We sell handling equipment by catalogue to parcel carriers, service engineers and shops.
Their drivers now carry a platform trolley and a hand truck in the same van; we want one hand-pushed folding cart that does both jobs.

1. On four wheels it carries 120 kg, spread out or as one box. Our 400 × 300 mm crates must lie flat on it.
2. On two wheels it carries 70 kg on a toe at least 180 mm deep. The handle must take the 130 N pull that tips this load back.
3. As a trolley its handle stands 910 mm above the floor, give or take 10 mm, and adjusts down to 750 mm or lower. As a hand truck it reaches at least 1,200 mm.
4. Folded, it fits a van pocket of 430 × 750 × 170 mm, with everything that sticks out.
5. It weighs no more than 7.4 kg, because drivers lift it in and out all day.
6. One person changes it between trolley, hand truck and folded, without tools. It must not fold under load or from a knock.
7. It is pushed at 4 km/h over hard floors and wet yards, and over 10 mm door sills with the full load.
8. The loaded trolley stays parked on a 1:20 ramp.
9. We expect to sell 20,000 a year. It is a middle-priced product, and the catalogue price stands for a year, so the cost must not hang on skilled handwork.
10. The maker is a general handling-equipment firm with welding, machining, laser cutting, presses, tube work, plastics moulding and painting. It has regular suppliers of castings, forgings, springs, rubber, headed parts, plating and fasteners.

## Design

**Loads from the brief**

- Trolley: 1,180 N of load and about 80 N of cart put 315 N on each wheel when the load is centred.
- Hand truck: 690 N on the toe, centred 112 mm from its hinge, gives 77 N m. Each main wheel carries (690 + 80)/2 = 385 N.
- Handle: 130 N at 753 mm from its hinge gives 98 N m.

**Decisions**

1. **The wheels fold.** The deck top stands 189 mm above the floor, so with the wheels down the cart misses the 170 mm pocket. Fixed wheels would have about 90 mm under the deck, which means casters of 75 mm at most. On a 10 mm sill these see a push of 0.93 times their load; an 86.5 mm caster sees 0.83. I keep 127 mm main wheels and 86.5 mm casters, and pay for two folding mechanisms.

2. **One handle serves both stances.** It turns 179.5° about a hinge at the rear: folded over the deck, leaning back 12.5° for the trolley, or in line with the frame for the hand truck. At a fixed length it would fold to 832 mm. So a 20 mm steel U slides in two 25 mm tubes, with three holes 120 mm apart. The tubes are cranked 38 mm to lie over the folded toe plate.

3. **The hinge locks by two plungers.** They stand 18 mm from the pin, so each takes 98/2/0.018 = 2.7 kN. The plate that they enter lies outside the tube, which levers this up to 3.4 kN on the tube's outer 1.2 mm wall, or 350 MPa at the hole. On a 3 mm liner it is 3.8 kN, but 160 MPa. The plunger bends with 2.7 kN × 7.9 mm on 49 mm³, or about 440 MPa; at class 10.9 it yields near 940 MPa. Its 5° tip wedges into a hardened 3 mm index plate and follows wear. One spring pushes both plungers, with 16 N when seated and 26 N when drawn.

4. **The handle's tail works the casters.** A caster that trails inward touches the floor 12.5 mm inside its fold axis, so its load tries to fold it with 315 × 0.0125 = 3.9 N m. It needs a prop. Separate locks would add two hand movements. An acetal cam on each tail pushes the caster carrier down and stands behind it. When the handle swings away, a torsion spring folds the caster.

5. **A lever spreads the main wheels.** They stand 33 mm outside their fold pins, so the load holds them open. Side knocks don't, so the lever's shoulders stay between the carriers. A sprung strut on each side of the lever stands end-on against a square face in the wheel mount. Both finger tabs must be pressed to fold.

6. **Two steel rails, with moulded corners.** One box at mid-span gives each rail 590 × 0.512/4 = 75.5 N m. A 22 × 1.5 mm tube has 464 mm³, so it sees 163 MPa. Common 6060 aluminium would yield at this section, and a larger one takes folded height; S355 keeps a factor of two. Welded corners would need their pivots drilled after distortion. Glass-filled nylon blocks form their seats in one shot, and 20,000 a year pays for the moulds.

7. **The toe plate is pressed from 2.5 mm S355.** Its heels bear on the hinge blocks about 31 mm from the pivot, with 2.5 kN in all. Left flat, the two 69 mm heel roots would see 50 N m on 144 mm³, or 347 MPa, which is right at yield. So the sides and the notch between the heels are flanged, and the face has 4 mm beads. Windows save mass. A nylon leaf in each hinge block holds the plate open.

8. **The decks are glass-filled polypropylene**, ribbed 26.5 mm deep and riveted to the rails. Prongs of the rear deck lie on ledges of the front one.

9. **The caster swivel has two 6000 bearings, 16.5 mm apart.** At a sill the fork puts about 23 N m on them: 23/0.0165 + 260 = 1.65 kN on the lower one, against a static rating of 1.96 kN. The nut clamps only inner rings, spacer and washer against the kingpin.

10. **The brake locks by form.** On the ramp 63 N pulls at the cart, or 1.4 N m at each caster. A foot pedal drops pawls between eight dogs on the hub. The wheel can roll up to an eighth of a turn, 34 mm, before it locks.

There are no motors, cables or hoses.

**Making**

- Moulded in PA6-GF30: hinge blocks, wheel mounts, housings, carriers, forks, lever, pedals, handle hubs, collars, sliders, click leaves and caster hubs. Bearing seats in nylon are round and 0.12 mm tight, because this material doesn't crush.
- Moulded in other plastics: glass-filled PP decks; PP main hubs with crush flats; acetal cams and guide plugs; TPE tyres and grip, moulded over their hubs and tube. The stop bushes are cut from acetal tube.
- Steel tube: sawn or bent over a mandrel, and drilled in jigs where it has holes; the latch bars' slots are milled. Visible tubes are painted, liners phosphated, spacers zinc plated.
- Sheet: toe plate blanked, pressed, trimmed and pierced; index plates stamped, reamed and hardened.
- Wire: kingpins, plungers and special rivets cold headed; springs coiled.
- Bought: 608 bearings with extended inner rings, 6000 bearings, semi-tubular and blind rivets, shoulder screws, lock nuts, washers, M5 screws with their inserts, spring pins and magnets.

**Assembly**

1. Press bearings and spacers into the wheels and caster carriers.
2. Build each wheel with its carrier, spring and mount, and each caster with its fork, pedal, spring and housing.
3. Rivet the hinge blocks to the crossmember and the rails to the blocks.
4. Slide on the wheel units and rivet in the lever. Slide on the caster units, then fit index plates and decks.
5. Build the handle with both latch bars and bolt it between the index plates.
6. Snap in the click leaves, rivet on the toe plate, and cycle all three states.

The handle comes off with two shoulder screws. Wheels run on set rivets, which must be drilled out to change a wheel. I accept that for quick assembly.

**Check against the brief**

The model that follows still lacks the caster catches and the stronger toe plate asked for below. Both hold up its release, as do the buyer's answer on mass and the sum for the blow of a sill.

- 120 kg: to be tested. The rails have the margin shown above; the decks should sag about 3 mm.
- Crates lying flat: met. The level area is about 460 × 330 mm.
- 70 kg on the toe: missed. I expect first yield near 80 kg with the plate held clear of the floor, a thin margin. A jolt could bend it and drop the load, so it needs thicker sheet or deeper flanges; how much has to be worked out, then tested with 70 kg over a sill.
- Toe depth: met, 219 mm at the middle. The corners are slanted, so 180 mm is there over a width of about 265 mm.
- 130 N at the handle: to be tested, with the plunger stress above.
- Handle heights: met. The grip's top is at 915, 798 and 681 mm, and at about 1,340 mm as a hand truck.
- Folded size: met, 386 × 663 × 146 mm over rivet heads and tails.
- Mass: missed. The pieces add up to about 8.2 kg, still to be weighed. The folding mechanisms cost more than the windows and thin tubes save. I see no cheap way to lose 0.8 kg, and the changes to toe plate and casters add to it. Question to the buyer: may the cart weigh more than 7.4 kg, and how much at most?
- Change by one person without tools: to be tested. No tool is needed, but both tabs must be pressed while the lever is lifted, and the casters must hang toward the toe as they fold.
- No folding under load or from a knock: missed at the casters, the rest to be tested. The hinge latch is also the casters' only lock, so nobody may draw it under load. Each caster carrier needs a catch of its own, which the load keeps shut wherever the handle stands; this costs the two hand movements that I wanted to save. Its place in the housing, its size and its release have to be worked out.
- Sills: to be tested. At a walk the cart has 79 J, and lifting one end 10 mm takes 6 J. The swivel bearings have little to spare, and a rail may yield at a kerb blow of about 650 N. The blow of a 10 mm sill at 4 km/h has to be worked out before release; if it comes near either limit, the rails need a thicker wall or the swivel bearings a wider spacing.
- Wet yards: to be tested. Steel is painted, plated or phosphated, and bearings are sealed.
- Ramp: to be tested.
- Price: not costed. Pieces, moulds and assembly time have to be priced at 20,000 a year before the catalogue price is set. Skilled handwork: none needed, as seats come from moulds, holes from jigs and presses, and assembly is pressing, riveting and screwing.

design.py (build123d, millimetres) builds the pieces and their assembly, and ends with product, the parts list, where each made piece names the folder of its shop programs. Its other words: bodies: what moves as one, the first standing still; joins: how the copies of a body hold; joints: a tree, each at 0 in the pose drawn; after: joints that move first; holds_by: the pair that keeps a setting, or hand, or load; lifted: off the floor for this move; stops: copies that meet at the end of a range; followers: pushed along until they touch; rolls: how it runs on the floor; springs: their two ends; order: each copy with the way it comes from, and how far; show: about six seconds of the product at work; along: threaded on before the wire is fixed; limbs: a latch, tab or flap that bends as part of its piece; carries: the load of its use; yearly: how many are made in a year; spec: the ratings, loads, sizes and flows of such a product; drives: what moves each axis. Part 1 of 4:

FILE: design.py
"""Folding cart that works as a four-wheel trolley and as a two-wheel hand truck.

x runs across the cart, y from the toe plate to the handle, z up. Handed pieces are drawn for
the right side (+x, outboard) and mirrored. The cart stands on four wheels, handle drawn out.
An outline is a list of corners, each (u, v) or (u, v, radius), in the plane of its sketch.
"""

import functools
import math

from build123d import *


SIDES = (1, -1)  # right, left
DRAFT = 1.0  # moulded walls, degrees
CORE_DRAFT = 0.6  # ribs, bores and deep cores
LEAD_IN = 0.5  # at the mouths of seats and sockets

# Pivots and fasteners
PIN_D, PIN_HEAD_D, PIN_HEAD_H = 7.95, 13, 2.8  # the pivots are semi-tubular rivets 8
PIN_SEAT, PIN_BORE, SIDE_PLAY = 8.1, 8.2, 0.2  # the hole that holds a pin, the one that turns on it, and the play along it
SPOT_D = 15  # flat seat under a pin's head
WHEEL_PIN, FOLD_PIN, CASTER_PIN = 52, 97, 41.5  # grips
RIVET_D, RIVET_HOLE = 5, 5.1
SINK_D, SINK_DEPTH = 9.4, 1.3  # countersunk blind rivets of the decks
BEARING_D, BEARING_BORE, BEARING_W = 22, 8, 7  # 608
INNER_RING_D, RING_PROUD = 12, 1  # its inner ring is extended at both ends
CRUSH, SEAT_FLATS = 0.34, 12  # in PP, a seat's flats grip its bearing as crush ribs, by this much at their floor
NYLON_PRESS = 0.12  # glass-filled nylon doesn't crush: its seats are round, and this much under their bearings
BEARING_SHOULDER, BEARING_BOSS = 19.5, 28
SPACER_D, SPACER_WALL = 11, 1.4  # between the inner rings
WEB_T, WEB_PLAY = 2.4, 0.3  # a web between two bearings centres their spacer

# Frame
RAIL_X, RAIL_Z, RAIL_D, RAIL_WALL = 160, 175, 22, 1.5
RAIL_FROM, RAIL_TO = 8, 604  # ends inside the hinge block and the housing
RAIL_BORE = 22.3  # in the mounts and housings, which slide on
RAIL_BORE_Z = (RAIL_BORE - RAIL_D) / 2  # the wheels push them up, so the rail lies in the bottom of the bore
CROSS_Y, CROSS_W, CROSS_H, CROSS_WALL, CROSS_R = 43, 30, 20, 1.5, 2.5
CROSS_HALF, CROSS_RIVET_X, BLOCK_RIVET_Y = 145.4, 125, 45  # blind rivets from below

# Decks, drawn from the joint between them
DECK_X, DECK_Y, DECK_Z = 179, 283, 189
DECK_DEPTH, DECK_WALL, DECK_RIB, DECK_RIB_DEPTH = 30, 2.8, 2.2, 27  # wall and ribs
FRONT_DECK = [(62, -27, 10), (72, -0.5, 6), (114, -0.5, 30), (DECK_X, -18, 8), (DECK_X, -97.5, 6)]
FRONT_PANEL = [(66, -31, 10), (76, -5, 4), (116, -5, 24), (150, -60, 8), (160, -66, 4), (172, -93, 2)]
REAR_DECK = [(64, 25, 10), (72, 0.5, 6), (110, 0.5, 6), (110, 72, 8), (DECK_X, 95, 10), (DECK_X, 243.5, 6), (143, 243.5, 6),
             (143, 191, 6), (107, 191, 10), (107, 263, 6), (46, 263, 6), (46, 241, 6)]
FRONT_EDGE_R, REAR_EDGE_R, PANEL_H = 3, 5, 1
FRONT_RIBS_Y, REAR_RIBS_Y = (-76, -54, -36), (50, 104, 122, 138, 154, 170, 182, 220)
DECK_RIBS_X = (30, 90, 135)
FRONT_RIVETS_Y, REAR_RIVETS_Y = (-86, -26), (115, 230)
FRONT_NOTCHES_Y, REAR_NOTCHES_Y = (-44, -29), (180, 198)
LIP_HALF, LIP_OUT, LIP_TOP, LIP_T, LIP_RECESS, LIP_NIB = 25, 11, -8, 3, 9, 5
PANEL_GROOVE, GROOVE_W = ((113, -87), (120, -74)), 2
LEDGE_X, LEDGE_OUT, LEDGE_T = (79, 103), 4.5, 4.5  # the front deck's ledges carry the prongs of the rear deck
TREAD_RIB_X, TREAD_RIBS_Y = 150, (128, 152, 176)
MAGNET_D, MAGNET_SEAT, MAGNET_H, MAGNET_AT, SHELF_T = 10, 9.83, 4, (49.25, 268.5), 3.5
CUP_D, CUP_H, CUP_FLOOR, CUP_OPENING = 14, 4.8, 0.8, 8  # the magnet's cup in the shelf

# Toe plate, drawn flat from its pivot
TOE_Y, TOE_LEAN, TOE_T, TOE_BACK = 19, 4.5, 2.5, 17
TOE_X, TOE_HEEL, TOE_KNEE, TOE_STEP, TOE_TIP = 190, -38, 100, 156, 236
TOE_SLANT, TOE_BEND_R, TOE_KNEE_R, TOE_STEP_R, TOE_TIP_R, TOE_RIM_IN = 28, 4, 50, 15, 40, 5.4
TOE_RUN_OUT, TOE_FORM_DEPTH = 20, 40  # of the pressing before it is trimmed
TOE_NOTCH_X, TOE_SILL, TOE_NOTCH_R, TOE_NOTCH_SLANT, TOE_SILL_EDGE = 121, -11, 8, 34, 8  # the flanged notch between the heels
TOE_EAR = [(-20, -13, 8), (13, -13, 12), (18, 2, 10), (100, 8, 20), (128, DECK_Z - RAIL_Z + 0.1, 60)]
TOE_TOP_WINDOW = [(14, 208, 10), (102, 208, 24), (126, 167, 3), (14, 43, 9)]
TOE_SIDE_WINDOW = [(136, 148, 7), (162, 100, 30), (162, 15, 10), (15, 15, 18)]
BEAD_H, BEAD_SLOPE, BEAD_R = 4, 50, 2.5  # edges and corners as round as cold S355 asks
TOE_BEADS = [(9, 192, 6), (11, 35.5, 11.5), (129, 166.5, 4), (115.5, 189, 6), (129, 197.5, 6), (182, 98, 42), (182, -18, 6),
             (137, -18, 6), (164.5, 10, 8), (164.5, 101, 32), (136.5, 152.5, 9.5), (19, 23, 16), (63, -3, 6), (37, -3, 6)]
TOE_BEAD_CROTCH = (0, 26, 3)
TOE_ISLAND = [(55, 11.5, 6), (75, -3, 6), (141, -3, 6), (157, 11.5, 6)]

# Toe plate's detent: a nylon leaf in each hinge block drops behind a hump on the ear's edge
CLICK_W, CLICK_T, CLICK_R, CLICK_ANGLE, CLICK_LIFT = 14, 2.9, 29, 9, 2  # its rear edge lies at this radius and angle under the pivot
CLICK_FROM, CLICK_TO, CLICK_RIB, CLICK_GRIP = -18, 30.5, (-8.1, -4.5), 0.06
CLICK_STEM, CLICK_SLIT, CLICK_BARB, CLICK_BARB_AT = 10.6, (6, 11), 0.4, -14.4  # its forked stem snaps through the block's inner wall
EAR_NOTCH = [(-13.8, -2.2, 1.2), (0.25, -2.2, 1.2), (2.6, 0.9, 2.2), (10.5, -3.3, 6)]  # from that edge: backward, and outward

# Hinge block, drawn from the toe pivot
BLOCK_IN, BLOCK_OUT, BLOCK_TOP, BLOCK_HEEL, BLOCK_NOSE = -14.5, 26, 9, -38, -15.5
BLOCK_WALL, BLOCK_CHEEK, HEEL_TOP = 3, 4.2, -24
CHEEK_END, BLOCK_END, BLOCK_RIVET_SEAT = 11, 44.5, -15
TONGUE_END, TONGUE_DEPTH, TONGUE_BOSS_D = 64.5, -27.4, 18  # inside the wheel mount
SPIGOT_LENGTH, SPIGOT_WALL = 33, 3.7

# Wheel mount, drawn from its front face on the rail's axis
MOUNT_Y, MOUNT_LENGTH, MOUNT_IN, MOUNT_OUT, MOUNT_WALL = 64, 120, -22, 21, 3
MOUNT_SKIRT, MOUNT_FLOOR, MOUNT_SILL, MOUNT_EDGE_R = -35, -26, -3.5, 16
BULKHEADS, BULKHEAD_T, MOUNT_PIN_FROM = (34.5, 108), 4, 22
MOUNT_WINDOW = [(MOUNT_IN - 2, 39), (2, 48, 3), (2, 86, 3), (MOUNT_IN - 2, 97)]
MOUNT_GROOVES_Y = (6, 11, 16)
MOUNT_SLOTS = [(42, 46, -19, -11), (77, 94, -20, -16)]  # the rear one takes the fold spring's leg
MOUNT_CHEEK = 4.4  # the inner wall where it holds the lever's pin and catch

# Main wheels and their carriers, drawn from the fold axis above the axle
WHEEL_D, WHEEL_W, WHEEL_X, WHEEL_Y = 127, 31, 199, 63
FOLD_X, FOLD_Z, FOLD_ANGLE = 166, 154, 90
AXLE_DROP = WHEEL_D / 2 - FOLD_Z
WHEEL_STACK = 44.8  # over both inner rings
WHEEL_RIM_R, WHEEL_SHOULDER_R, WHEEL_BLOCKS, WHEEL_WINDOWS = 49, 9, 22, 4  # ribs and windows of the hub
TREAD_BAND, TREAD_DEPTH, TREAD_GROOVE = 8, 1.8, 2.8
CARRIER_IN, CARRIER_PLATE, CARRIER_WALL, CARRIER_TOP = 7, 15, 3.2, RAIL_Z + MOUNT_SKIRT - FOLD_Z
CARRIER_OUT = CARRIER_IN + WHEEL_PIN
HOOD_R, HOOD_T, HOOD_EDGE_R, HOOD_LIP_R, HOOD_LIP_END = 75.5, 4, 9, 66.5, -72
CHEEK_FRONT = [(-9, CARRIER_TOP + 0.1), (-17.5, -107, 16), (9, -107, 16)]
CARRIER_BACK = [(30, -92, 8), (58, -92, 8), (121, -44, 8), (121, CARRIER_TOP + 0.1)]  # under the mount
CARRIER_CELLS = [[(83, -17, 1), (104, -17, 1), (104, -53, 1), (83, -69, 1)], [(108.4, -17, 1), (118, -17, 1), (118, -42.5, 4), (108.4, -49.5, 1)]]
HOOD_BACK = [(80, -70), (80, CARRIER_TOP + 0.1)]
HOOD_GUSSET, HOOD_GUSSET_H = [(71.4, -73), (103, -57), (101.3, -53.4), (70.4, -69)], 35  # ties the hood's end to the back plate
HOOD_SLOTS = [(22, 4, 32, 62), (39, 5, 29, 70), (57, 6, 32, 76)]  # radius, width, from and to in degrees
KNUCKLE_R, KNUCKLE_T, KNUCKLE_OUT, KNUCKLES_Y = 8, 4.4, 11.2, (40, 104)
WEB_TOP, WEB_ROOT_R, THRUST_LAND = -3.5, 4, 0.3  # a web ties the knuckles together against the hand truck's load along the pin
THRUST_RIB = ((82, -22), (105, -6), 3.6)  # strut from the ramp to the rear knuckle
STOP_REACH, STOP_T = 14, 4  # the lever's open stop
RAMP_X, RAMP_Y = -20, (KNUCKLES_Y[0], 83)  # the face that the lever spreads
RAMP_RIB_X, RAMP_BOSS = -2.5, (38.5, -77, 3, 7)  # the rib across its cells; the boss at its front: y, z, radius and height
RAMP = [(CARRIER_IN, CARRIER_TOP + 1), (-12, CARRIER_TOP, 2), (RAMP_X, -36, 20), (RAMP_X, -58, 8), (2, -91), (CARRIER_IN, -91)]

# Wheel lever, drawn level (folded) from its pivot
LEVER_Y, LEVER_Z, LEVER_SWING = 74, 157, 70
LEVER_UNDER, LEVER_TOP, LEVER_WALL = 17.4, 32, 3
LEVER_MID = (LEVER_UNDER + LEVER_TOP) / 2
LEVER_X, LEVER_END, LEVER_EAR_R = 136.8, 84, 8
LEVER_GUSSET = 29  # behind each ear, for the pull of the locked catch
LEVER_EAR_X, LEVER_SPOT_D = RAIL_X + MOUNT_OUT - WHEEL_PIN, 13
LEVER_PAD = CROSS_Y + CROSS_W / 2 - LEVER_Y
LEVER = [(108, 14, 6), (116, LEVER_PAD, 2), (127, LEVER_PAD, 2), (129, -9, 2), (LEVER_X, -9, 2), (LEVER_X, 42, 6), (142, 54, 6),
         (127, LEVER_END, 6), (104, LEVER_END, 6), (85, 94, 3), (65, 94, 3), (44, LEVER_END, 6)]
LEVER_SHOULDER = (122, FOLD_X + RAMP_X - 0.3, 45, 69, 10)  # dwells on the carrier's ramp
LEVER_WINDOW = (84, 116, 24, 72, 3)
HAND_HOLE = (-46, 46, 44, 65, 10)
LUG_X, LUG_W, LUG_WALL, LUG_SLOT = 75, 17, 3.6, (69, 81)
LUG = [(32, LEVER_MID), (32, LEVER_UNDER), (67, -2), (82, -25, 3), (96, -24, 3), (102, -17), (94.6, 8), (94.2, LEVER_MID)]
LUG_BRIDGE, LUG_FLUTE = (75.5, 78), (86.5, 91, -11, 1)  # the bar across its slot; the flute in each side: from, to, its top and its depth
LUG_BRACE = [(46, LEVER_UNDER + 1), (LUG_X - LUG_W / 2 + 2, LEVER_UNDER + 1), (LUG_X - LUG_W / 2 + 2, 2)]  # from the hand hole's end to the lug
BEAM_GROOVES_X, BEAM_GROOVE = (121.5, 127), (2.4, 30, 62, 0.8)  # width, from, to and depth, along the side beam's underside
LEVER_RIB = 2.4  # ribs of the underside, each from end to end
LEVER_RIBS = [((0, 60), (0, 90)), ((27, 60), (27, 90)), ((47.5, 60), (47.5, 90)), ((-5, 74.5), (47.5, 74.5)),
              ((47.5, 62), (68, 80)), ((47.5, 10), (47.5, 48)), ((47.5, 50), (68, 50)), ((67.7, 10), (67.7, 34))]
# Its lock: a sprung strut at each side leans out and stands end-on against a square face in the wheel mount
CATCH_ROOT, CATCH_TIP, CATCH_OUT, CATCH_T, CATCH_PLAY = 41, -3, 141.5, 2.7, 0.6
CATCH_WALL, CATCH_FLOOR = 130, 21.6  # the room that it bends into
CATCH_TAB, CATCH_PRESS = (1.5, 16, 43), 5  # the finger tab, and the degrees that it is pressed in
LEVER_STOP = (64.5, 74)  # where the side beam lands on the carrier's ledge
# Cells in the top of the side beam
LEVER_LADDER = [[(118.4, -13, 1), (124.4, -13, 1), (127, -5, 1), (127, 8.4, 1), (112.6, 8.4, 1)],
                [(112, 11, 1), (127, 11, 1), (127, 21, 1), (112, 21, 1)], [(119, 23.6, 1), (127, 23.6, 1), (127, 33, 1), (119, 33, 1)],
                [(119, 35.6, 1), (127, 35.6, 1), (127, 44, 1), (133, 44, 1), (134, 47, 1), (119, 47, 1)],
                [(119, 49.6, 1), (141.5, 49.6, 4), (141.5, 64, 4), (119, 64, 1)], [(119, 66.6, 1), (132.4, 66.6, 1), (125, 81, 1), (119, 81, 1)]]

# Handle, drawn upright from its hinge
HINGE_Y, HANDLE_LEAN, HANDLE_FOLDED, HANDLE_FLAT = 578, 12.5, 102, -77.5
LEG_X, LOWER_D, UPPER_D, TUBE_WALL = 124, 25, 20, 1.2
LOWER_SEAT, UPPER_GUIDE, BAR_SEAT = 25.25, 20.3, 16.15  # moulded sockets of the tubes at their narrowest
TUBE_FROM, CRANK_AT, CRANK_ANGLE, CRANK_OFFSET, BEND_R = -62, 54, 30, 38, 45
LOWER_LATCH, UPPER_LATCH, HANDLE_TOP = 18, 424, 753
HEIGHT_STEP, HEIGHTS = 120, 3
LEG_END, PLUG_PIN_AT, PIN_4, PLUG_PIN = 379, 386, 4, 20  # spring pins 4
PLUG_D, PLUG_SEAT, PLUG_FLOOR, PLUG_H = 22.3, 20.2, 3, 21
PLUG_SLOT, BLADE_W, BLADE_T, BLADE_H = 11, 17.2, 8, 12  # the blade inside the leg takes the pin
BUSH_WALL, BUSH_LENGTH, BUSH_HOLE = 0.95, 38, 7.5  # stop bush between plug and collar
GRIP_D, GRIP_END, DIMPLE_PITCH, DIMPLES = 27, 693, 9, 13
SLEEVE_R, ARM_R, ARM_END = 15.5, 11.5, 70
HUB_FROM, HUB_TO, HUB_EDGE_R, HUB_OUT = -14, 30, 10, 15.9
HINGE_PIN_D, HINGE_PIN, HINGE_HEAD_D, HINGE_HEAD_H, HINGE_THREAD, HINGE_THREAD_LENGTH = 7.97, 60, 13, 5.5, 6, 11  # ISO 7379 8 x 60, M6
HINGE_NUT_AF, NUT_BOSS_D, NUT_BOSS_END = 10, 18, -18  # ISO 7040 M6, held by a pocket in the hub
COLLAR_FROM, COLLAR_TO, COLLAR_LIP = -33, 17, 4
KEY_D, KEY_LENGTH, KEY_AT, KEY_SEAT, KEY_BOSS_D = 5, 8, -12, 18.5, 12  # ISO 7380 M5 in the collar's back; its end keys tube and bush
KEY_HOLE, INSERT_D, INSERT_LENGTH = 5.2, 6, 5
LOOP_D, LOOP, LOOP_STAY = 4.5, [(-48, -9), (-46, -26), (-14, -30)], (-21, 3)  # and the upright beside the sleeve: x and diameter
TAIL_END, TAIL_EDGE_R, STOP_AT, STOP_D, STOP_LENGTH = -66, 4, -30, 8, 32
SHOE_OUT, SHOE_HALF = 15.7, 8.5  # the tail's flat face, at the cam's mouth
LINER_D, LINER_WALL, LINER_TO = 22.225, 3, 36  # 7/8 inch tube inside the lower tube at the hinge
LINER_BORE, LINER_PIN_AT, LINER_PIN = 8, 27, 28  # reamed for pin and plunger; a second spring pin, right through both walls, holds it fast in the tube
BAR_D, BAR_WALL, BAR_HALF, BAR_RIVET_X = 16, 1, 108.5, 77
SLIDER_X, SLIDER_IN, SLIDER_OUT, SLIDER_R, TAB_T, LATCH_TRAVEL = 41, -18, 21, 11, 9, 8
SLIDER_RIVET_D, SLIDER_HOLE, SLIDER_SLOT = 3, 3.1, 3.2  # the slot lies under the slider
LATCH_RIVET_TAIL, LATCH_RIVET_HEAD, LATCH_RIVET_ROLL = 2.4, 5.5, 4.2  # shoulder rivets: only the hollow tail is rolled
LOWER_TAB = [(SLIDER_R, -SLIDER_R, 10.9), (SLIDER_R, 8), (8, 31, 7)]
UPPER_TAB = [(SLIDER_R, SLIDER_R, 10.9), (SLIDER_R, -10, 4), (20, -18, 4), (17, -31, 6)]
UPPER_PLUNGER_D, UPPER_HOLE, LOWER_PLUNGER_D, LOWER_HOLE = 7, 7.3, 7.95, 8.3
TAPER, TAPER_SEAT, TAPER_RESERVE = 5, 7.6, 1.5  # the lower plunger's tip wedges in the plate's holes and follows their wear
PLUNGER_SLOT = 3.3  # passes the bar's rivet
PLUNGER_FROM, PLUNGER_HEAD_D, PLUNGER_HEAD_H = 31, 12.5, 2
UPPER_TIP, LOWER_TIP, PLUNGER_CHAMFER = 119, 144.5, 0.8  # tips, from the middle of the bar
LATCH_SPRING_D, LATCH_WIRE, LATCH_COILS, LATCH_FREE = 12, 1.1, 18, 88

# Corner housing and index plate, drawn from the handle's hinge
HOUSING_IN, HOUSING_FROM, HOUSING_FOOT, HOUSING_WALL, HOUSING_END_WALL, HOUSING_EDGE_R = -17, -51, -53, 3, 4.4, 12
HOUSING_OUT, HOUSING_TO = DECK_X - RAIL_X, HOUSING_FROM + FOLD_PIN
SEATS_Y, SEAT_T, SEAT_R = (-11, 11), 4, 17  # two bulkheads that close under the rail
PIN_PAD, HEAD_BORE = (11.6, 10.5), 13.15  # width and depth of the bearings under both ends of the handle's pin
HUMP_CELL = (-10.2, 10.2, 2.5, 23.5, 1.2)  # hollows the hump between the bulkheads, behind the index plate
RAIL_RELIEF = (7, 3.8, 5.6)  # beside the rail's bore, under the round edge
HUMP_OUT, HUMPS = 3, [(0, 0, 29), (-32, 6, 17)]
HOUSING_NOTCH = [(-4, HOUSING_FOOT - 1), (28, HOUSING_FOOT - 1), (12, HOUSING_FOOT + 10, 3)]
HOUSING_HOLE, HOUSING_DIMPLES, HOUSING_SEAM = (1, -37, 3.5), [(14.5, -46), (14.5, -27)], (0, -29, 21, 235, 65)
INDEX_T, INDEX_BORE = 3, 8.05  # reamed for the handle's pin
INDEX_X = RAIL_X + HOUSING_IN - INDEX_T
INDEX_ANCHOR, ANCHOR_D, ANCHOR_HOLE = -86, 6, 6.1  # a shoulder rivet under the deck
INDEX_GRIP = RAIL_X + RAIL_D / 2 - INDEX_X
INDEX_RIVET = (ANCHOR_D, INDEX_GRIP, PIN_HEAD_D, (PIN_D, INDEX_GRIP - INDEX_T))
INDEX_ANGLES = (HANDLE_LEAN - HANDLE_FOLDED, HANDLE_LEAN, HANDLE_LEAN - HANDLE_FLAT)
INDEX_FLAT_STOP = STOP_D / 2
INDEX_FOLD_STOP = round(STOP_D / 2 + STOP_AT * math.cos(math.radians(INDEX_ANGLES[0])), 2)
INDEX = [(-99, -11, 8), (-34.6, -11, 2), (-34.6, INDEX_FLAT_STOP, 1.5), (-25.5, INDEX_FLAT_STOP, 1.5), (-25.5, -3, 6), (-20, -13, 5),
         (20, -13, 5), (25.5, -3, 6), (25.5, INDEX_FOLD_STOP, 1.5), (36, INDEX_FOLD_STOP, 2), (36, 12, 3), (25, 13.5, 4), (15, 27.5, 14),
         (-12, 27.5, 14), (-21, 22, 6), (-40, 22, 10), (-50, 11, 6), (-99, 11, 8)]

# Casters: the carrier is drawn from its fold axis, fork and pedal from the stem
CASTER_D, CASTER_W, TRAIL = 86.5, 23, 24
CASTER_RIM_R, CASTER_SHOULDER_R, CASTER_BLOCKS = 31, 7, 18
CASTER_WINDOW = (18, 27, -3, 3, 2.8)  # ribs and windows of the hub
STEM_X, STEM_Y, STEM_Z = 163.5, HINGE_Y + HOUSING_FROM + FOLD_PIN / 2, 99
SWIVELS = {1: 159, -1: 150}  # the way each wheel trails, degrees from +x
CASTER_FOLD_X, CASTER_FOLD_Z = 152, 146
CASTER_STACK = 34  # over both inner rings
SLAB_TOP, SLAB_H, SLAB_IN, SLAB_WALL = RAIL_Z + HOUSING_FOOT - CASTER_FOLD_Z, 22, -8.5, 3
CAM_X, CAM_KNEE, CAM_SLOPE, CAM_TOP, CAM_T, EAR_T = -12.5, -13, 24, -6.5, 4.3, 4.4
PROP_RIB_Y, GUSSET_Y = 9, 24.5  # ribs behind the handle's tail, and beside the spring
SLAB_HOLE = (37, SLAB_TOP - 7, 3.5)  # in its outer face
CASTER_AXLE_Z = CASTER_D / 2 - STEM_Z
CROWN_R, CROWN_H, CROWN_FLOOR, CROWN_BORE = 20, 8, 4.5, 33.4
LEG_TOP = CROWN_FLOOR - CROWN_H
FORK_FRONT, FORK_BACK = [(-17, LEG_TOP), (-17, -15, 10), (-3, -37, 4)], [(34.1, -59, 10), (18.5, LEG_TOP)]
FORK_RIB, FORK_RIB_H = [(4.4, LEG_TOP - 0.5), (7.6, LEG_TOP - 0.5), (7.4, -36), (4.6, -36)], 2.8

# Swivel: a headed kingpin runs in two bearings 6000. Its nut clamps their inner rings and the washer to its hexagon shoulder,
# steel on steel; the fork's crown lies round that shoulder, between head and washer
STEM_D, STEM_PITCH, STEM_SHANK, STEM_LENGTH, STEM_THREAD, STEM_HEX = 10, 1.5, 9.98, 45, 15, 13
STEM_HEAD_D, STEM_HEAD_H, STEM_HEAD_RIM = 26, 3, 1.5
STEM_WASHER_D, STEM_WASHER_T, STEM_NUT_AF = 20, 2, 16  # ISO 7089 and ISO 7040
SWIVEL_D, SWIVEL_W, SWIVEL_RING_D, SWIVEL_SHOULDER, SWIVEL_BOSS = 26, 8, 15.1, 24, 31.4
STEM_SPACER_D, STEM_SPACER_WALL = 14, 1.8
SWIVEL_FLOAT = 0.5  # the upper bearing stops on the spacer, this far above its seat's floor, so that the nut never loads the balls
STEM_TOP = CASTER_FOLD_Z + SLAB_TOP - STEM_Z
STEM_STACK = STEM_TOP - LEG_TOP - STEM_WASHER_T
SWIVEL_DROP = STEM_STACK - SLAB_H

# Pedal: a frame round the wheel and the fork's feet. It rocks at the level of its treads, so that they move straight up and down
PEDAL_TOP, PEDAL_H, PEDAL_HALF, PEDAL_BAR, PEDAL_PAD = CASTER_AXLE_Z - 12, 12, 46.1, 4, 3.2
PEDAL_IN, PEDAL_END_IN, PEDAL_TAPERS = 21.15, 16.8, (-17.5, 45.5)  # half the opening, at the fork and at the end bars
PEDAL_OUT = PEDAL_IN + PEDAL_BAR
PEDAL_BELLY = (-8, 42, 16)  # from, to and depth: the side bars are deeper beside the wheel
PEDAL_PIVOT, PEDAL_SWING, EYE_R = (-6, -74), 10.5, 6.5
PEDAL_RIVET_D, PEDAL_SHOULDER_D, PEDAL_HEAD_D, PEDAL_BORE = 5, 7, 11, 7.2  # shoulder rivet

# Brake: a post on each side bar carries a pointed pawl between pointed dogs on the caster's hub
DOGS, DOG_T, DOG_FLANK_R, DOG_TIP_R = 8, 4, 18.3, 19.6
PAWL_ANGLE, PAWL_TIP_R, PAWL_FLANK_R, PAWL_ROOT_R, PAWL_T, PAWL_IN = 152, 14.6, 16.6, 20.4, 5.2, 12  # as engaged, about the axle
POST_T, POST_IN, POST_SLOPE, POST_HEEL = 4.2, 14.5, 53, 44  # on, the post lies against the leg's slanted edge; its web runs back to the heel
# Its detent: a lug in the side bar stops under the leg's heel, and its nose snaps over a sprung finger of the leg
NOSE_AT, NOSE_R, NOSE_LIFT, NOSE_PRELOAD, NOSE_FLANK = (29.9, -76.7), 0.8, 1.2, 0.2, 20
PEDAL_LUG_FROM, PEDAL_LUG_T, PEDAL_LUG_IN = 20, 4.2, 17.6
FINGER_ROOT, FINGER_T, FINGER_TAPER, FINGER_SLIT = -60, 2.5, 1.1, 3.1

# Fold springs: one leg is seated in the mount or housing, the other in or on the carrier
FOLD_WIRE, FOLD_COIL_R, FOLD_PITCH, FOLD_PRELOAD = 2.5, 6.25, 2.6, 150
WHEEL_SPRING = (-13.4, 13.5, 90, 22, 18)  # rise and length of the fixed leg, fall and length of the carrier's leg, coils
CASTER_SPRING = (0, 23.2, 48, 25.5, 16)
SPRING_HOLE, SPRING_HOLE_Y, SPRING_POST = 3, 45.8, (11.6, 5)


# ---------------------------------------------------------------- sketches and features

def sin(degrees):
    return math.sin(math.radians(degrees))


def cos(degrees):
    return math.cos(math.radians(degrees))


def tan(degrees):
    return math.tan(math.radians(degrees))


def polar(centre, radius, angle, *rounding):
    return centre[0] + radius * cos(angle), centre[1] + radius * sin(angle), *rounding


def outline(corners, inset=0.0):
    """A sketch through corners (u, v) or (u, v, radius), drawn in by inset all round."""
    points = [Vector(c[0], c[1]) for c in corners]
    hand = math.copysign(1, sum(a.cross(b).Z for a, b in zip(points, points[1:] + points[:1])))
    ends, arcs = [], []
    for k, corner in enumerate(corners):
        before = (points[k] - points[k - 1]).normalized()
        after = (points[(k + 1) % len(points)] - points[k]).normalized()
        turn = math.atan2(before.cross(after).Z, before.dot(after))
        left = Vector(0, 0, 1).cross(before + after).normalized()
        tip = points[k] + left * (hand * inset / math.cos(turn / 2))
        radius = corner[2] - inset * hand * math.copysign(1, turn) if len(corner) > 2 else 0
        if radius < 0.3:
            ends.append((tip, tip))
            continue
        reach = radius * math.tan(abs(turn) / 2)
        middle = tip + left * math.copysign(radius / math.cos(turn / 2) - radius, turn)
        ends.append((tip - before * reach, tip + after * reach))
        arcs.append(Edge.make_three_point_arc(ends[-1][0], middle, ends[-1][1]))
    lines = [Edge.make_line(a[1], b[0]) for a, b in zip(ends, ends[1:] + ends[:1]) if (a[1] - b[0]).length > 1e-6]
    return Face(Wire(lines + arcs))


def rect(u0, u1, v0, v1, radius=0):
    return [(u0, v0, radius), (u1, v0, radius), (u1, v1, radius), (u0, v1, radius)]


def flipped(corners):
    return [(-c[0], *c[1:]) for c in reversed(corners)]


def both(half):
    """The corners of a symmetric outline from its right half."""
    return half + flipped(half)


def disc(u, v, radius):
    return Face(Wire.make_circle(radius, Plane((u, v, 0))))


def hexagon(across):
    return [polar((0, 0), across / 2 / cos(30), 60 * k) for k in range(6)]


def level(z):
    """Sketch plane (x, y) at a height."""
    return Plane.XY.offset(z)


def side(x):
    """Sketch plane (y, z); heights run along +x."""
    return Plane.YZ.offset(x)


def front(y):
    """Sketch plane (x, z); heights run along -y."""
    return Plane.XZ.offset(-y)


def prism(plane, profile, *heights, draft=DRAFT):
    """A profile extruded from the plane by one height, or by one to each side; the walls lean in by the draft."""
    face = plane * (profile if isinstance(profile, Face) else outline(profile))
    solids = []
    for height in heights:
        way = plane.z_dir * math.copysign(1, height)
        solid = Solid.extrude(face, way * abs(height))
        walls = [f for f in solid.faces() if abs(f.normal_at().dot(way)) < 0.5]
        solids.append(solid.draft(walls, Plane(plane.origin, z_dir=way), draft) if draft else solid)
    return solids[0].fuse(*solids[1:]) if solids[1:] else solids[0]


def pad(plane, profile, *heights, draft=DRAFT):
    add(prism(plane, profile, *heights, draft=draft))


def pocket(plane, profile, *heights, draft=DRAFT):
    add(prism(plane, profile, *heights, draft=draft), mode=Mode.SUBTRACT)


def trim(plane, profile, reach=400):
    """Keeps what lies within the profile, seen square to the plane."""
    add(prism(plane.offset(-reach), profile, 2 * reach, draft=0), mode=Mode.INTERSECT)


def bore(plane, u, v, diameter, *depths, draft=0):
    pocket(plane, disc(u, v, diameter / 2), *depths, draft=draft)


def turned(profile, plane=Plane.XY):
    """A profile (radius, height) revolved about the plane's normal."""
    return plane * Solid.revolve(Plane.XZ * outline(profile), 360, Axis.Z)


def saddle(radius, reach, draft=DRAFT):
    """A circle that runs on along v to reach, widening by the draft: a seat or boss that leaves the mould."""
    way = math.copysign(1, reach)
    near, far = radius / cos(draft) - radius * tan(draft), radius / cos(draft) + abs(reach) * tan(draft)
    return outline([(-far, reach), (-near, -way * radius, radius), (near, -way * radius, radius), (far, reach)])


def ring(outside, wall):
    return disc(0, 0, outside / 2) - disc(0, 0, outside / 2 - wall)


def socket(mouth, outward, diameter, depth):
    """The room of a moulded seat with this diameter at its floor, its draft and its lead-in."""
    floor, rim = diameter / 2, diameter / 2 + (depth - LEAD_IN) * tan(CORE_DRAFT)
    return turned([(0, -depth), (floor, -depth), (rim, -LEAD_IN), (rim + 2 * LEAD_IN, LEAD_IN), (0, LEAD_IN)], Plane(mouth, z_dir=outward))


def ribbed_seat(mouth, outward, across, flats, depth):
    """The room of a press seat with a lead-in; its flats are crush ribs."""
    plane, r = Plane(mouth, z_dir=outward), across / 2 / cos(180 / flats)
    corners = [(r * cos(360 * (k + 0.5) / flats), r * sin(360 * (k + 0.5) / flats)) for k in range(flats)]
    lead_in = turned([(0, -2 * LEAD_IN), (r - 1.5 * LEAD_IN, -2 * LEAD_IN), (r + 1.5 * LEAD_IN, LEAD_IN), (0, LEAD_IN)], plane)
    return prism(plane.offset(-depth), corners, depth, draft=-CORE_DRAFT) + lead_in


def soft_seat(mouth, outward, diameter, depth):
    """The room of a bearing's seat in PP."""
    return ribbed_seat(mouth, outward, diameter - CRUSH, SEAT_FLATS, depth)


def nylon_seat(mouth, outward, diameter, depth):
    """The room of a bearing's seat in glass-filled nylon, with a lead-in; it has no draft, so that it grips evenly."""
    r = (diameter - NYLON_PRESS) / 2
    return turned([(0, -depth), (r, -depth), (r, -LEAD_IN), (r + 2 * LEAD_IN, LEAD_IN), (0, LEAD_IN)], Plane(mouth, z_dir=outward))


def bearing_bore(middle, length, diameter, width, shoulder, spacer, press_seat, upper_float=0):
    """The room for two bearings, one at each end, and for their spacer, which a web with lead-ins centres."""
    r, web, seat = spacer / 2 + WEB_PLAY, WEB_T / 2, length / 2 - width
    half = [(r, web - 2 * LEAD_IN), (r + 2 * LEAD_IN, web), (shoulder / 2 - (seat - web) * tan(DRAFT), web), (shoulder / 2, seat), (0, seat)]
    centre = Vector(middle)
    seats = [press_seat(centre + (0, 0, s * length / 2), (0, 0, s), diameter, depth) for s, depth in zip(SIDES, (width + upper_float, width))]
    return [turned(half + [(x, -z) for x, z in reversed(half)], Plane(centre)), *seats]


def left_hand(part):
    return part.mirror(Plane.YZ)


# ---------------------------------------------------------------- frame

RAIL_CROSS_HOLES = [TOE_Y, HINGE_Y + INDEX_ANCHOR, HINGE_Y]
SPIGOT_W, SPIGOT_H = CROSS_W - 2 * CROSS_WALL - 0.6, CROSS_H - 2 * CROSS_WALL - 0.2
DECK_RIVETS_Y = [DECK_Y + y for y in FRONT_RIVETS_Y + REAR_RIVETS_Y]


def make_rail():
    with BuildPart() as rail:
        pad(front(0), ring(RAIL_D, RAIL_WALL), RAIL_FROM - RAIL_TO, draft=0)
        for y in RAIL_CROSS_HOLES:
            bore(side(-RAIL_D), y - RAIL_FROM, 0, PIN_SEAT, 2 * RAIL_D)
        for y in DECK_RIVETS_Y:
            bore(level(0), 0, y - RAIL_FROM, RIVET_HOLE, RAIL_D)
        bore(level(0), 0, BLOCK_RIVET_Y - RAIL_FROM, RIVET_HOLE, -RAIL_D)
    return rail.part


def make_crossmember():
    with BuildPart() as member:
        with BuildSketch(Plane.YZ):
            RectangleRounded(CROSS_W, CROSS_H, CROSS_R)
            RectangleRounded(CROSS_W - 2 * CROSS_WALL, CROSS_H - 2 * CROSS_WALL, CROSS_R - CROSS_WALL, mode=Mode.SUBTRACT)
        extrude(amount=CROSS_HALF, both=True)
        for s in SIDES:
            bore(level(0), s * CROSS_RIVET_X, 0, RIVET_HOLE, -CROSS_H)
    return member.part


@functools.cache
def deck_body(rear, wall=0.0):
    """The outside of a deck, or with a wall the room under it."""
    corners, edge = (REAR_DECK, REAR_EDGE_R) if rear else (FRONT_DECK, FRONT_EDGE_R)
    with BuildPart() as body:
        pad(level(-DECK_DEPTH), outline(both(corners), wall), DECK_DEPTH - wall)
        if edge - wall > 1:
            fillet(body.edges().group_by(Axis.Z)[-1], edge - wall)
    return body.part


def deck_shell(rear, ribs_y, rivets_y, notches_y):
    """The right half of a ribbed deck that sits on the rail, with a pad for each rivet."""
    rail_z, roof, t = RAIL_Z - DECK_Z, level(-DECK_WALL + 0.5), DECK_RIB / 2
    sunk_hole = turned([(0, 1), (SINK_D / 2, 1), (SINK_D / 2, 0), (RIVET_HOLE / 2, -SINK_DEPTH), (RIVET_HOLE / 2, rail_z), (0, rail_z)])
    ribs = [rect(-DECK_X, DECK_X, y - t, y + t) for y in ribs_y]
    ribs += [rect(x - t, x + t, -DECK_Y, REAR_RIBS_Y[-2] if x > LEG_X else DECK_Y) for x in DECK_RIBS_X]
    with BuildPart() as room:
        add(deck_body(rear, DECK_WALL))
        split(bisect_by=side(-1))
        add([*(prism(roof, rib, -DECK_RIB_DEPTH, draft=CORE_DRAFT) for rib in ribs),
             *(prism(roof, disc(RAIL_X, y, 6), -4) for y in rivets_y)], mode=Mode.SUBTRACT)
    with BuildPart() as shell:
        add(deck_body(rear))
        split(bisect_by=Plane.YZ)
        add(room.part, mode=Mode.SUBTRACT)
        add([prism(front(DECK_Y), Pos(RAIL_X, rail_z) * saddle(RAIL_D / 2, -DECK_DEPTH), 2 * DECK_Y, draft=0),
             *(prism(level(-DECK_DEPTH), rect(DECK_X - 4, DECK_X + 4, y - 3, y + 3), 5) for y in notches_y),
             *(Pos(RAIL_X, y) * sunk_hole for y in rivets_y)], mode=Mode.SUBTRACT)
    return shell.part


def make_front_deck():
    edge = FRONT_DECK[-1][1]
    with BuildPart() as panel:
        pad(level(0), [(0, FRONT_PANEL[0][1]), *FRONT_PANEL, (0, FRONT_PANEL[-1][1])], PANEL_H, draft=0)
        bore(level(0), RAIL_X, FRONT_RIVETS_Y[0], SINK_D + 1, PANEL_H)
        pocket(level(0), rect(LIP_HALF - 1, LIP_HALF + 1, edge, edge + 58), PANEL_H, draft=0)
        pocket(level(0), rect(-1, LIP_HALF, edge, edge + LIP_RECESS), PANEL_H, draft=0)
        with BuildSketch() as groove:
            SlotArc(Edge.make_line(*PANEL_GROOVE), GROOVE_W)
        pocket(level(0), groove.sketch_local.face(), PANEL_H, draft=0)
    with BuildPart() as lip:
        pad(level(LIP_TOP - LIP_T), rect(-LIP_HALF, LIP_HALF, edge - LIP_OUT, edge + 2, 1.5), LIP_T)
        split(bisect_by=Plane.YZ)
    with BuildPart() as nib:  # a wedge at each end of the lip
        pad(level(LIP_TOP - 0.5), rect(LIP_HALF - 0.5 - DECK_RIB, LIP_HALF - 0.5, edge - LIP_OUT, edge + 2), -LIP_TOP)
        trim(side(0), [(edge + 2, 0), (edge + 2, LIP_TOP - 0.5), (edge - LIP_NIB, LIP_TOP - 0.5)])
    with BuildPart() as deck:
        add([deck_shell(False, FRONT_RIBS_Y, FRONT_RIVETS_Y, FRONT_NOTCHES_Y), panel.part, lip.part, nib.part])
        pad(level(-DECK_DEPTH), rect(*LEDGE_X, -2, LEDGE_OUT, 1), LEDGE_T)
        mirror(about=Plane.YZ)
    return deck.part


def magnet_seat():
    """Open upward, so that the magnet's pull draws it onto the cup's floor."""
    return ribbed_seat((*MAGNET_AT, CUP_H - DECK_DEPTH), (0, 0, 1), MAGNET_SEAT, 8, CUP_H - CUP_FLOOR)


def make_rear_deck():
    anchor, (x, y), reach = (HINGE_Y + INDEX_ANCHOR - DECK_Y, RAIL_Z - DECK_Z), MAGNET_AT, MAGNET_D / 2 + 3
    with BuildPart() as holder:  # a magnet holds each folded caster flat by its axle
        pad(level(-DECK_DEPTH), [(x - reach, y + reach, reach - 0.5), (x - reach, y - reach, 3), (x, y - 2 * reach),
                                 (x + 2 * reach, y - reach), (x + reach, y + reach, reach)], SHELF_T)
        pad(level(-DECK_DEPTH), disc(x, y, CUP_D / 2), CUP_H)
        add(deck_body(True, DECK_WALL / 2), mode=Mode.SUBTRACT)
        add(magnet_seat(), mode=Mode.SUBTRACT)
        bore(level(-DECK_DEPTH), x, y, CUP_OPENING, CUP_H)
    treads = [prism(level(0), Pos(TREAD_RIB_X, y) * Rot(Z=22) * outline(rect(-11, 11, -1.5, 1.5, 1.4)), 0.6, draft=0) for y in TREAD_RIBS_Y]
    with BuildPart() as deck:
        add([deck_shell(True, REAR_RIBS_Y, REAR_RIVETS_Y, REAR_NOTCHES_Y), holder.part, *treads])
        pocket(side(RAIL_X + HOUSING_IN - 1), Pos(*anchor) * saddle(PIN_D / 2 + 0.5, -DECK_DEPTH), DECK_WALL + 2, draft=0)
        pocket(level(-DECK_DEPTH), rect(LEDGE_X[0] - 0.5, LEDGE_X[1] + 0.5, -1, LEDGE_OUT + 0.5), LEDGE_T)
        mirror(about=Plane.YZ)
    return deck.part


def block_seat():
    """The hinge block's cradle for the rail, open upward and to the back."""
    rail_end = RAIL_FROM - TOE_Y - 0.3
    with BuildPart() as seat:
        pad(front(BLOCK_NOSE), saddle(RAIL_D / 2, BLOCK_TOP + 1), -2 * TONGUE_END, draft=0)
        add(prism(level(-RAIL_D / 2 - 1), rect(-RAIL_D, RAIL_D, rail_end, 2 * TONGUE_END), RAIL_D + 1, draft=-CORE_DRAFT), mode=Mode.INTERSECT)
    return seat.part


def spigot_core():
    """The hollow of the spigot, open at its end."""
    y, w, h = CROSS_Y - TOE_Y, SPIGOT_W / 2 - BLOCK_WALL, SPIGOT_H / 2 - SPIGOT_WALL
    return prism(side(BLOCK_IN - SPIGOT_LENGTH), rect(y - w, y + w, -h, h, 2), SPIGOT_LENGTH - 0.5, draft=CORE_DRAFT)


CLICK_PLANE = Location((0, 0, 0), (CLICK_ANGLE, 0, 0)) * Pos(0, (CLICK_T - CLICK_W) / 2, -CLICK_R)  # the leaf's middle, from the toe pivot


def click_room():
    """The seat of the leaf's stem in the wall and the rib, and the slot in the cheek that guides it as it bends down."""
    stem, grip = CLICK_STEM / 2 + 0.05, (CLICK_T - CLICK_GRIP) / 2
    w, t = CLICK_W / 2 + SIDE_PLAY, CLICK_T / 2 + SIDE_PLAY
    return [CLICK_PLANE * prism(side(BLOCK_IN - 0.5), rect(-stem, stem, -grip, grip), BLOCK_OUT, draft=0),
            CLICK_PLANE * prism(side(BLOCK_OUT - BLOCK_CHEEK - 1), rect(-w, w, -t - CLICK_LIFT, t, 1.5), BLOCK_CHEEK + 2, draft=0)]


def sleeve_cell(s):
    """The hollow in one side of the tongue, between the cradle and the sleeve."""
    y, z = LEVER_Y - TOE_Y, LEVER_Z - RAIL_Z
    with BuildPart() as cell:
        pad(side(-s * (BLOCK_IN - 0.5)), rect(y - TONGUE_BOSS_D / 2 + 1, y + TONGUE_BOSS_D / 2 - 2.5, z + 3, -5, 1), s * (BLOCK_IN + 6))
        bore(side(0), y, z, PIN_SEAT + 2 * BLOCK_WALL + 1, -2 * s * BLOCK_IN)
        bore(front(0), 0, 0, RAIL_D + 2 * BLOCK_WALL, -2 * TONGUE_END)
    return cell.part

def make_hinge_block_r():
    """Carries the rail's end, the toe plate's pin, heel and detent, the crossmember and the lever's pin, which holds the wheel mount."""
    def heel(z):
        return -TOE_BACK / cos(TOE_LEAN) - z * tan(TOE_LEAN), z

    rivet_y, cross_y, spigot_end = BLOCK_RIVET_Y - TOE_Y, CROSS_Y - TOE_Y, BLOCK_IN - SPIGOT_LENGTH
    spigot_w, spigot_h, lever = SPIGOT_W / 2, SPIGOT_H / 2, (LEVER_Y - TOE_Y, LEVER_Z - RAIL_Z)
    inside, first, cradle = -BLOCK_IN - BLOCK_WALL + 0.2, heel(BLOCK_HEEL)[0] + BLOCK_WALL + 0.3, RAIL_D / 2 + BLOCK_WALL + 0.6
    with BuildPart() as room:
        pad(level(BLOCK_HEEL), [(-inside, first), (BLOCK_OUT - BLOCK_CHEEK, first), (BLOCK_OUT - BLOCK_CHEEK, CHEEK_END - 0.5),
                                (inside, CHEEK_END + 10.5), (inside, TONGUE_END + 2), (-inside, TONGUE_END + 2)],
            BLOCK_TOP - BLOCK_WALL - BLOCK_HEEL, draft=CORE_DRAFT)
        pocket(front(BLOCK_NOSE), saddle(cradle, BLOCK_TOP), -2 * TONGUE_END, draft=0)
        bore(level(-RAIL_D / 2), 0, rivet_y, 10.5, BLOCK_RIVET_SEAT + RAIL_D / 2, draft=DRAFT)
        pocket(level(0), rect(CLICK_RIB[0] - 0.3, CLICK_RIB[1] + 0.3, first - 1, CHEEK_END - 2), BLOCK_HEEL + 1, draft=CORE_DRAFT)
        # a sleeve from wall to wall takes the lever's pin, and with it the wheel's rolling moment
        pocket(side(BLOCK_IN), Pos(*lever) * saddle(TONGUE_BOSS_D / 2, -lever[1] / 2), -2 * BLOCK_IN, draft=0)
    with BuildPart() as block:
        pad(level(0), [(BLOCK_IN, BLOCK_NOSE - 1), (BLOCK_OUT, BLOCK_NOSE - 1), (BLOCK_OUT, CHEEK_END, 6),
                       (-BLOCK_IN, CHEEK_END + 12), (-BLOCK_IN, TONGUE_END, 2), (BLOCK_IN, TONGUE_END, 2)], BLOCK_TOP, BLOCK_HEEL, draft=CORE_DRAFT)
        trim(side(0), [(BLOCK_NOSE + 2, BLOCK_TOP), (BLOCK_NOSE, 0), heel(HEEL_TOP), (*heel(BLOCK_HEEL), 1), (8, BLOCK_HEEL, 6), (22, TONGUE_DEPTH, 6),
                       (TONGUE_END + 1, TONGUE_DEPTH), (TONGUE_END + 1, 2), (BLOCK_END + 1, 2), (BLOCK_END - 0.8, BLOCK_TOP)])
        add(room.part, mode=Mode.SUBTRACT)
        for x, s in ((BLOCK_OUT, 1), (BLOCK_IN, -1)):  # the heel's corners clear the plate's bends
            pocket(Plane.XY.rotated((TOE_LEAN, 0, 0)), [(x - 3 * s, -TOE_BACK - 1), (x + s, -TOE_BACK - 1), (x + s, 3 - TOE_BACK)], 2 * BLOCK_HEEL, draft=0)
        pad(side(BLOCK_OUT - 1), disc(0, 0, SPOT_D / 2), TOE_X - TOE_T - SIDE_PLAY - RAIL_X - BLOCK_OUT + 1, draft=0)
        pad(side(BLOCK_IN + 1), disc(0, 0, SPOT_D / 2 - 0.5), TOE_X - WHEEL_PIN - RAIL_X - BLOCK_IN - 1)
        # spigot that enters the crossmember
        pad(level(0), rect(spigot_end, BLOCK_IN + 2, cross_y - spigot_w, cross_y + spigot_w, 1.5), spigot_h, -spigot_h, draft=2)
        for s in SIDES:
            pocket(front(cross_y - CROSS_W / 2),
                   [(spigot_end - 1, s * (spigot_h - 2)), (spigot_end + 2, s * (spigot_h + 1)), (spigot_end - 1, s * (spigot_h + 1))], -CROSS_W, draft=0)
        add([spigot_core(), block_seat(), *click_room(), *map(sleeve_cell, SIDES)], mode=Mode.SUBTRACT)
        bore(level(0), CROSS_RIVET_X - RAIL_X, cross_y, RIVET_HOLE, -CROSS_H)
        bore(level(0), 0, rivet_y, RIVET_HOLE, BLOCK_HEEL)
        bore(side(-WHEEL_PIN), 0, 0, PIN_SEAT, 2 * WHEEL_PIN)
        bore(side(-WHEEL_PIN), *lever, PIN_SEAT, 2 * WHEEL_PIN)
    return block.part


def make_hinge_block_l():
    return left_hand(make_hinge_block_r())


def make_click_leaf():
    """Flat spring with round edges, snapped into the hinge block; its free end holds the toe plate open."""
    w, t, stem, (slit, depth) = CLICK_W / 2, CLICK_T / 2, CLICK_STEM / 2, CLICK_SLIT
    half = [(CLICK_RIB[1] + 1, stem), (CLICK_BARB_AT, stem), (CLICK_BARB_AT, stem + CLICK_BARB), (CLICK_BARB_AT - 1, stem + CLICK_BARB),
            (CLICK_FROM, stem - CLICK_BARB), (CLICK_FROM, slit / 2), (CLICK_FROM + depth, slit / 2, slit / 2 - 0.1)]
    with BuildPart() as leaf:
        pad(side(CLICK_RIB[1]), rect(-w, w, -t, t, t - 0.1), CLICK_TO - CLICK_RIB[1], draft=0)
        pad(level(0), half + [(x, -y, *radius) for x, y, *radius in reversed(half)], t, -t)
    return leaf.part


@functools.cache
def mount_body(wall=0.0, y0=0, y1=MOUNT_LENGTH):
    """The outside of the wheel mount, or with a wall the room between its bulkheads."""
    with BuildPart() as body:
        pad(level(MOUNT_SKIRT), rect(MOUNT_IN + wall, MOUNT_OUT - wall, y0, y1), DECK_Z - RAIL_Z - MOUNT_SKIRT - wall, draft=CORE_DRAFT)
        fillet(body.edges().filter_by(Axis.Y).group_by(Axis.Z)[-1].sort_by(Axis.X)[-1], MOUNT_EDGE_R - wall)
        fillet(body.edges().filter_by(Axis.Y).group_by(Axis.Z)[-1].sort_by(Axis.X)[0], 5 - wall)
    return body.part


STOWED_CATCH = LEVER_Z + LEVER_MID - RAIL_Z  # the folded lever's catch rests here, on a bevel in the mount's edge
CATCH_LEAN = math.degrees(math.atan2(CATCH_OUT - LEVER_X, CATCH_ROOT - CATCH_TIP))
CATCH_RECESS = CATCH_OUT + SIDE_PLAY


def mount_mouths():
    """The hollow ends of the wheel mount, in front of and behind the bulkheads."""
    top, lean, rebate = RAIL_BORE_Z + RAIL_BORE / 2 + 0.5, 0.5, CATCH_RECESS - RAIL_X + MOUNT_WALL
    outer = [(MOUNT_OUT - MOUNT_WALL, MOUNT_SKIRT - 2), (MOUNT_OUT - MOUNT_WALL - lean, top, MOUNT_EDGE_R - MOUNT_WALL)]
    fore = [(rebate, top, 1), (rebate, STOWED_CATCH), (MOUNT_IN + MOUNT_CHEEK, STOWED_CATCH - 2.5), (MOUNT_IN + MOUNT_CHEEK, MOUNT_SKIRT - 2)]
    aft = [(MOUNT_IN + MOUNT_WALL + lean, top, 2), (MOUNT_IN + MOUNT_WALL, MOUNT_SKIRT - 2)]
    return (prism(front(0), outer + fore, -BULKHEADS[0], draft=CORE_DRAFT),
            prism(front(MOUNT_LENGTH), outer + aft, MOUNT_LENGTH - BULKHEADS[1] - BULKHEAD_T, draft=CORE_DRAFT))


def mount_slots():
    return [prism(side(MOUNT_OUT + 1), rect(*slot, 1.5), -MOUNT_WALL - 3, draft=2) for slot in MOUNT_SLOTS]


def rail_lead_in(y):
    """The chamfer at the mouth of a rail's bore, in a face that looks forward."""
    r = RAIL_BORE / 2
    with BuildPart() as cone:
        add(turned([(0, 0), (r + 2 * LEAD_IN, 0), (r - LEAD_IN, 3 * LEAD_IN), (0, 3 * LEAD_IN)], Plane((0, y, RAIL_BORE_Z), z_dir=(0, 1, 0))))
        split(bisect_by=level(RAIL_D / 2), keep=Keep.BOTTOM)
    return cone.part


def catch_rooms():
    """The square-ended recess that the lever's catch locks in, and the bevelled rebate that it rests in when folded."""
    lever = Location((-RAIL_X, LEVER_Y - MOUNT_Y, LEVER_Z - RAIL_Z), (-LEVER_SWING, 0, 0))
    keeper = prism(side(CATCH_RECESS), rect(CATCH_TIP - CATCH_PLAY, CATCH_ROOT, LEVER_MID - 0.6, LEVER_TOP + 4), -2 * CATCH_T, draft=0)
    stowed = Location((CATCH_OUT - RAIL_X, LEVER_Y - MOUNT_Y + CATCH_TIP, STOWED_CATCH), (0, 0, CATCH_LEAN))
    bevel = prism(front(-2), [(8, 8), (8, 10), (-5, 10), (-5, -5)], CATCH_TIP - CATCH_ROOT, draft=0)
    return [lever * keeper, (stowed * bevel).split(side(CATCH_RECESS - RAIL_X), Keep.BOTTOM)]


def make_wheel_mount_r():
    """Sleeve on the rail that carries a main wheel's fold pin; its skirt takes the floor load."""
    fold, lever = (FOLD_X - RAIL_X, FOLD_Z - RAIL_Z), (LEVER_Y - MOUNT_Y, LEVER_Z - RAIL_Z)
    first, last, skirt = BULKHEADS[0] + BULKHEAD_T, BULKHEADS[1], MOUNT_OUT - MOUNT_WALL
    with BuildPart() as mount:
        add(mount_body())
        add([mount_body(MOUNT_WALL, first, last), *mount_mouths()], mode=Mode.SUBTRACT)
        under = outline([(MOUNT_IN - 1, MOUNT_SKIRT - 1), (skirt, MOUNT_SKIRT - 1), (skirt - 1, MOUNT_FLOOR - 3.5), (0, MOUNT_FLOOR - 3.5),
                         (-5, MOUNT_FLOOR), (MOUNT_IN - 1, MOUNT_FLOOR)])
        pocket(front(-1), under, -MOUNT_LENGTH - 2, draft=0)
        pocket(level(MOUNT_SKIRT), rect(MOUNT_IN - 2, MOUNT_IN + 6, first, last), MOUNT_SILL - MOUNT_SKIRT, draft=CORE_DRAFT)
        pocket(level(MOUNT_SILL), MOUNT_WINDOW, RAIL_D)
        pad(front(BULKHEADS[0] + 1), disc(*fold, KNUCKLE_R), BULKHEADS[0] + 1 - MOUNT_PIN_FROM)
        pad(front(last + BULKHEAD_T - 1), disc(*fold, KNUCKLE_R), last + BULKHEAD_T - 1 - MOUNT_PIN_FROM - FOLD_PIN)
        pad(side(MOUNT_OUT - 1), disc(*lever, SPOT_D / 2), 1, draft=0)
        pad(side(MOUNT_IN + 1), disc(*lever, SPOT_D / 2), -1, draft=0)
        for y in MOUNT_GROOVES_Y:
            pocket(level(DECK_Z - RAIL_Z), rect(MOUNT_IN + 6, 3, y - 1, y + 1), -0.6, draft=0)
        add([*mount_slots(), *catch_rooms(), rail_lead_in(BULKHEADS[0])], mode=Mode.SUBTRACT)
        bore(front(-1), 0, RAIL_BORE_Z, RAIL_BORE, -MOUNT_LENGTH - 2)
        bore(front(-1), *fold, PIN_SEAT, -MOUNT_LENGTH - 2)
        bore(side(MOUNT_OUT), *lever, PIN_SEAT, -WHEEL_PIN)
    return mount.part


def make_wheel_mount_l():
    return left_hand(make_wheel_mount_r())


@functools.cache
def housing_body(hollow=False):
    """The outside of the corner housing with its two humps, or the room inside it."""
    wall, end = (HOUSING_WALL, HOUSING_END_WALL) if hollow else (0, 0)
    inner, top = HOUSING_IN + wall if hollow else HOUSING_IN - 2, DECK_Z - RAIL_Z - wall
    with BuildPart() as humps:
        pad(level(HOUSING_FOOT), rect(inner, HUMP_OUT - wall + 0.5, HOUSING_FROM + end, HOUSING_TO - end), 90, draft=CORE_DRAFT)
        first, second = (disc(y, z, radius - wall) for y, z, radius in HUMPS)
        trim(side(0), (first + second).face())
    with BuildPart() as body:
        pad(level(HOUSING_FOOT), rect(inner, HOUSING_OUT - wall, HOUSING_FROM + end, HOUSING_TO - end), top - HOUSING_FOOT, draft=CORE_DRAFT)
        rim = body.edges().group_by(Axis.Z)[-1]
        fillet([rim.sort_by(Axis.X)[-1], rim.sort_by(Axis.Y)[-1]], HOUSING_EDGE_R - wall)
        add(humps.part)
        split(bisect_by=side(HOUSING_IN))
    return body.part


def index_holes():
    """Where the lower plunger stands when folded, on four wheels and on two."""
    return [(LOWER_LATCH * sin(angle), LOWER_LATCH * cos(angle)) for angle in INDEX_ANGLES]


def hump_cell():
    with BuildPart() as cell:
        pad(side(HOUSING_IN), rect(*HUMP_CELL), HUMP_OUT - HOUSING_WALL - HOUSING_IN, draft=CORE_DRAFT)
        bore(side(0), 0, 0, PIN_SEAT + 2 * HOUSING_WALL, HOUSING_IN)
        bore(front(HOUSING_FROM), 0, RAIL_BORE_Z, RAIL_BORE + 2 * HOUSING_WALL - 1, -FOLD_PIN)
    return cell.part


def rail_relief():
    return prism(front(SEATS_Y[1] + SEAT_T), disc(*RAIL_RELIEF), SEATS_Y[1] + SEAT_T - HOUSING_FROM, draft=-CORE_DRAFT)
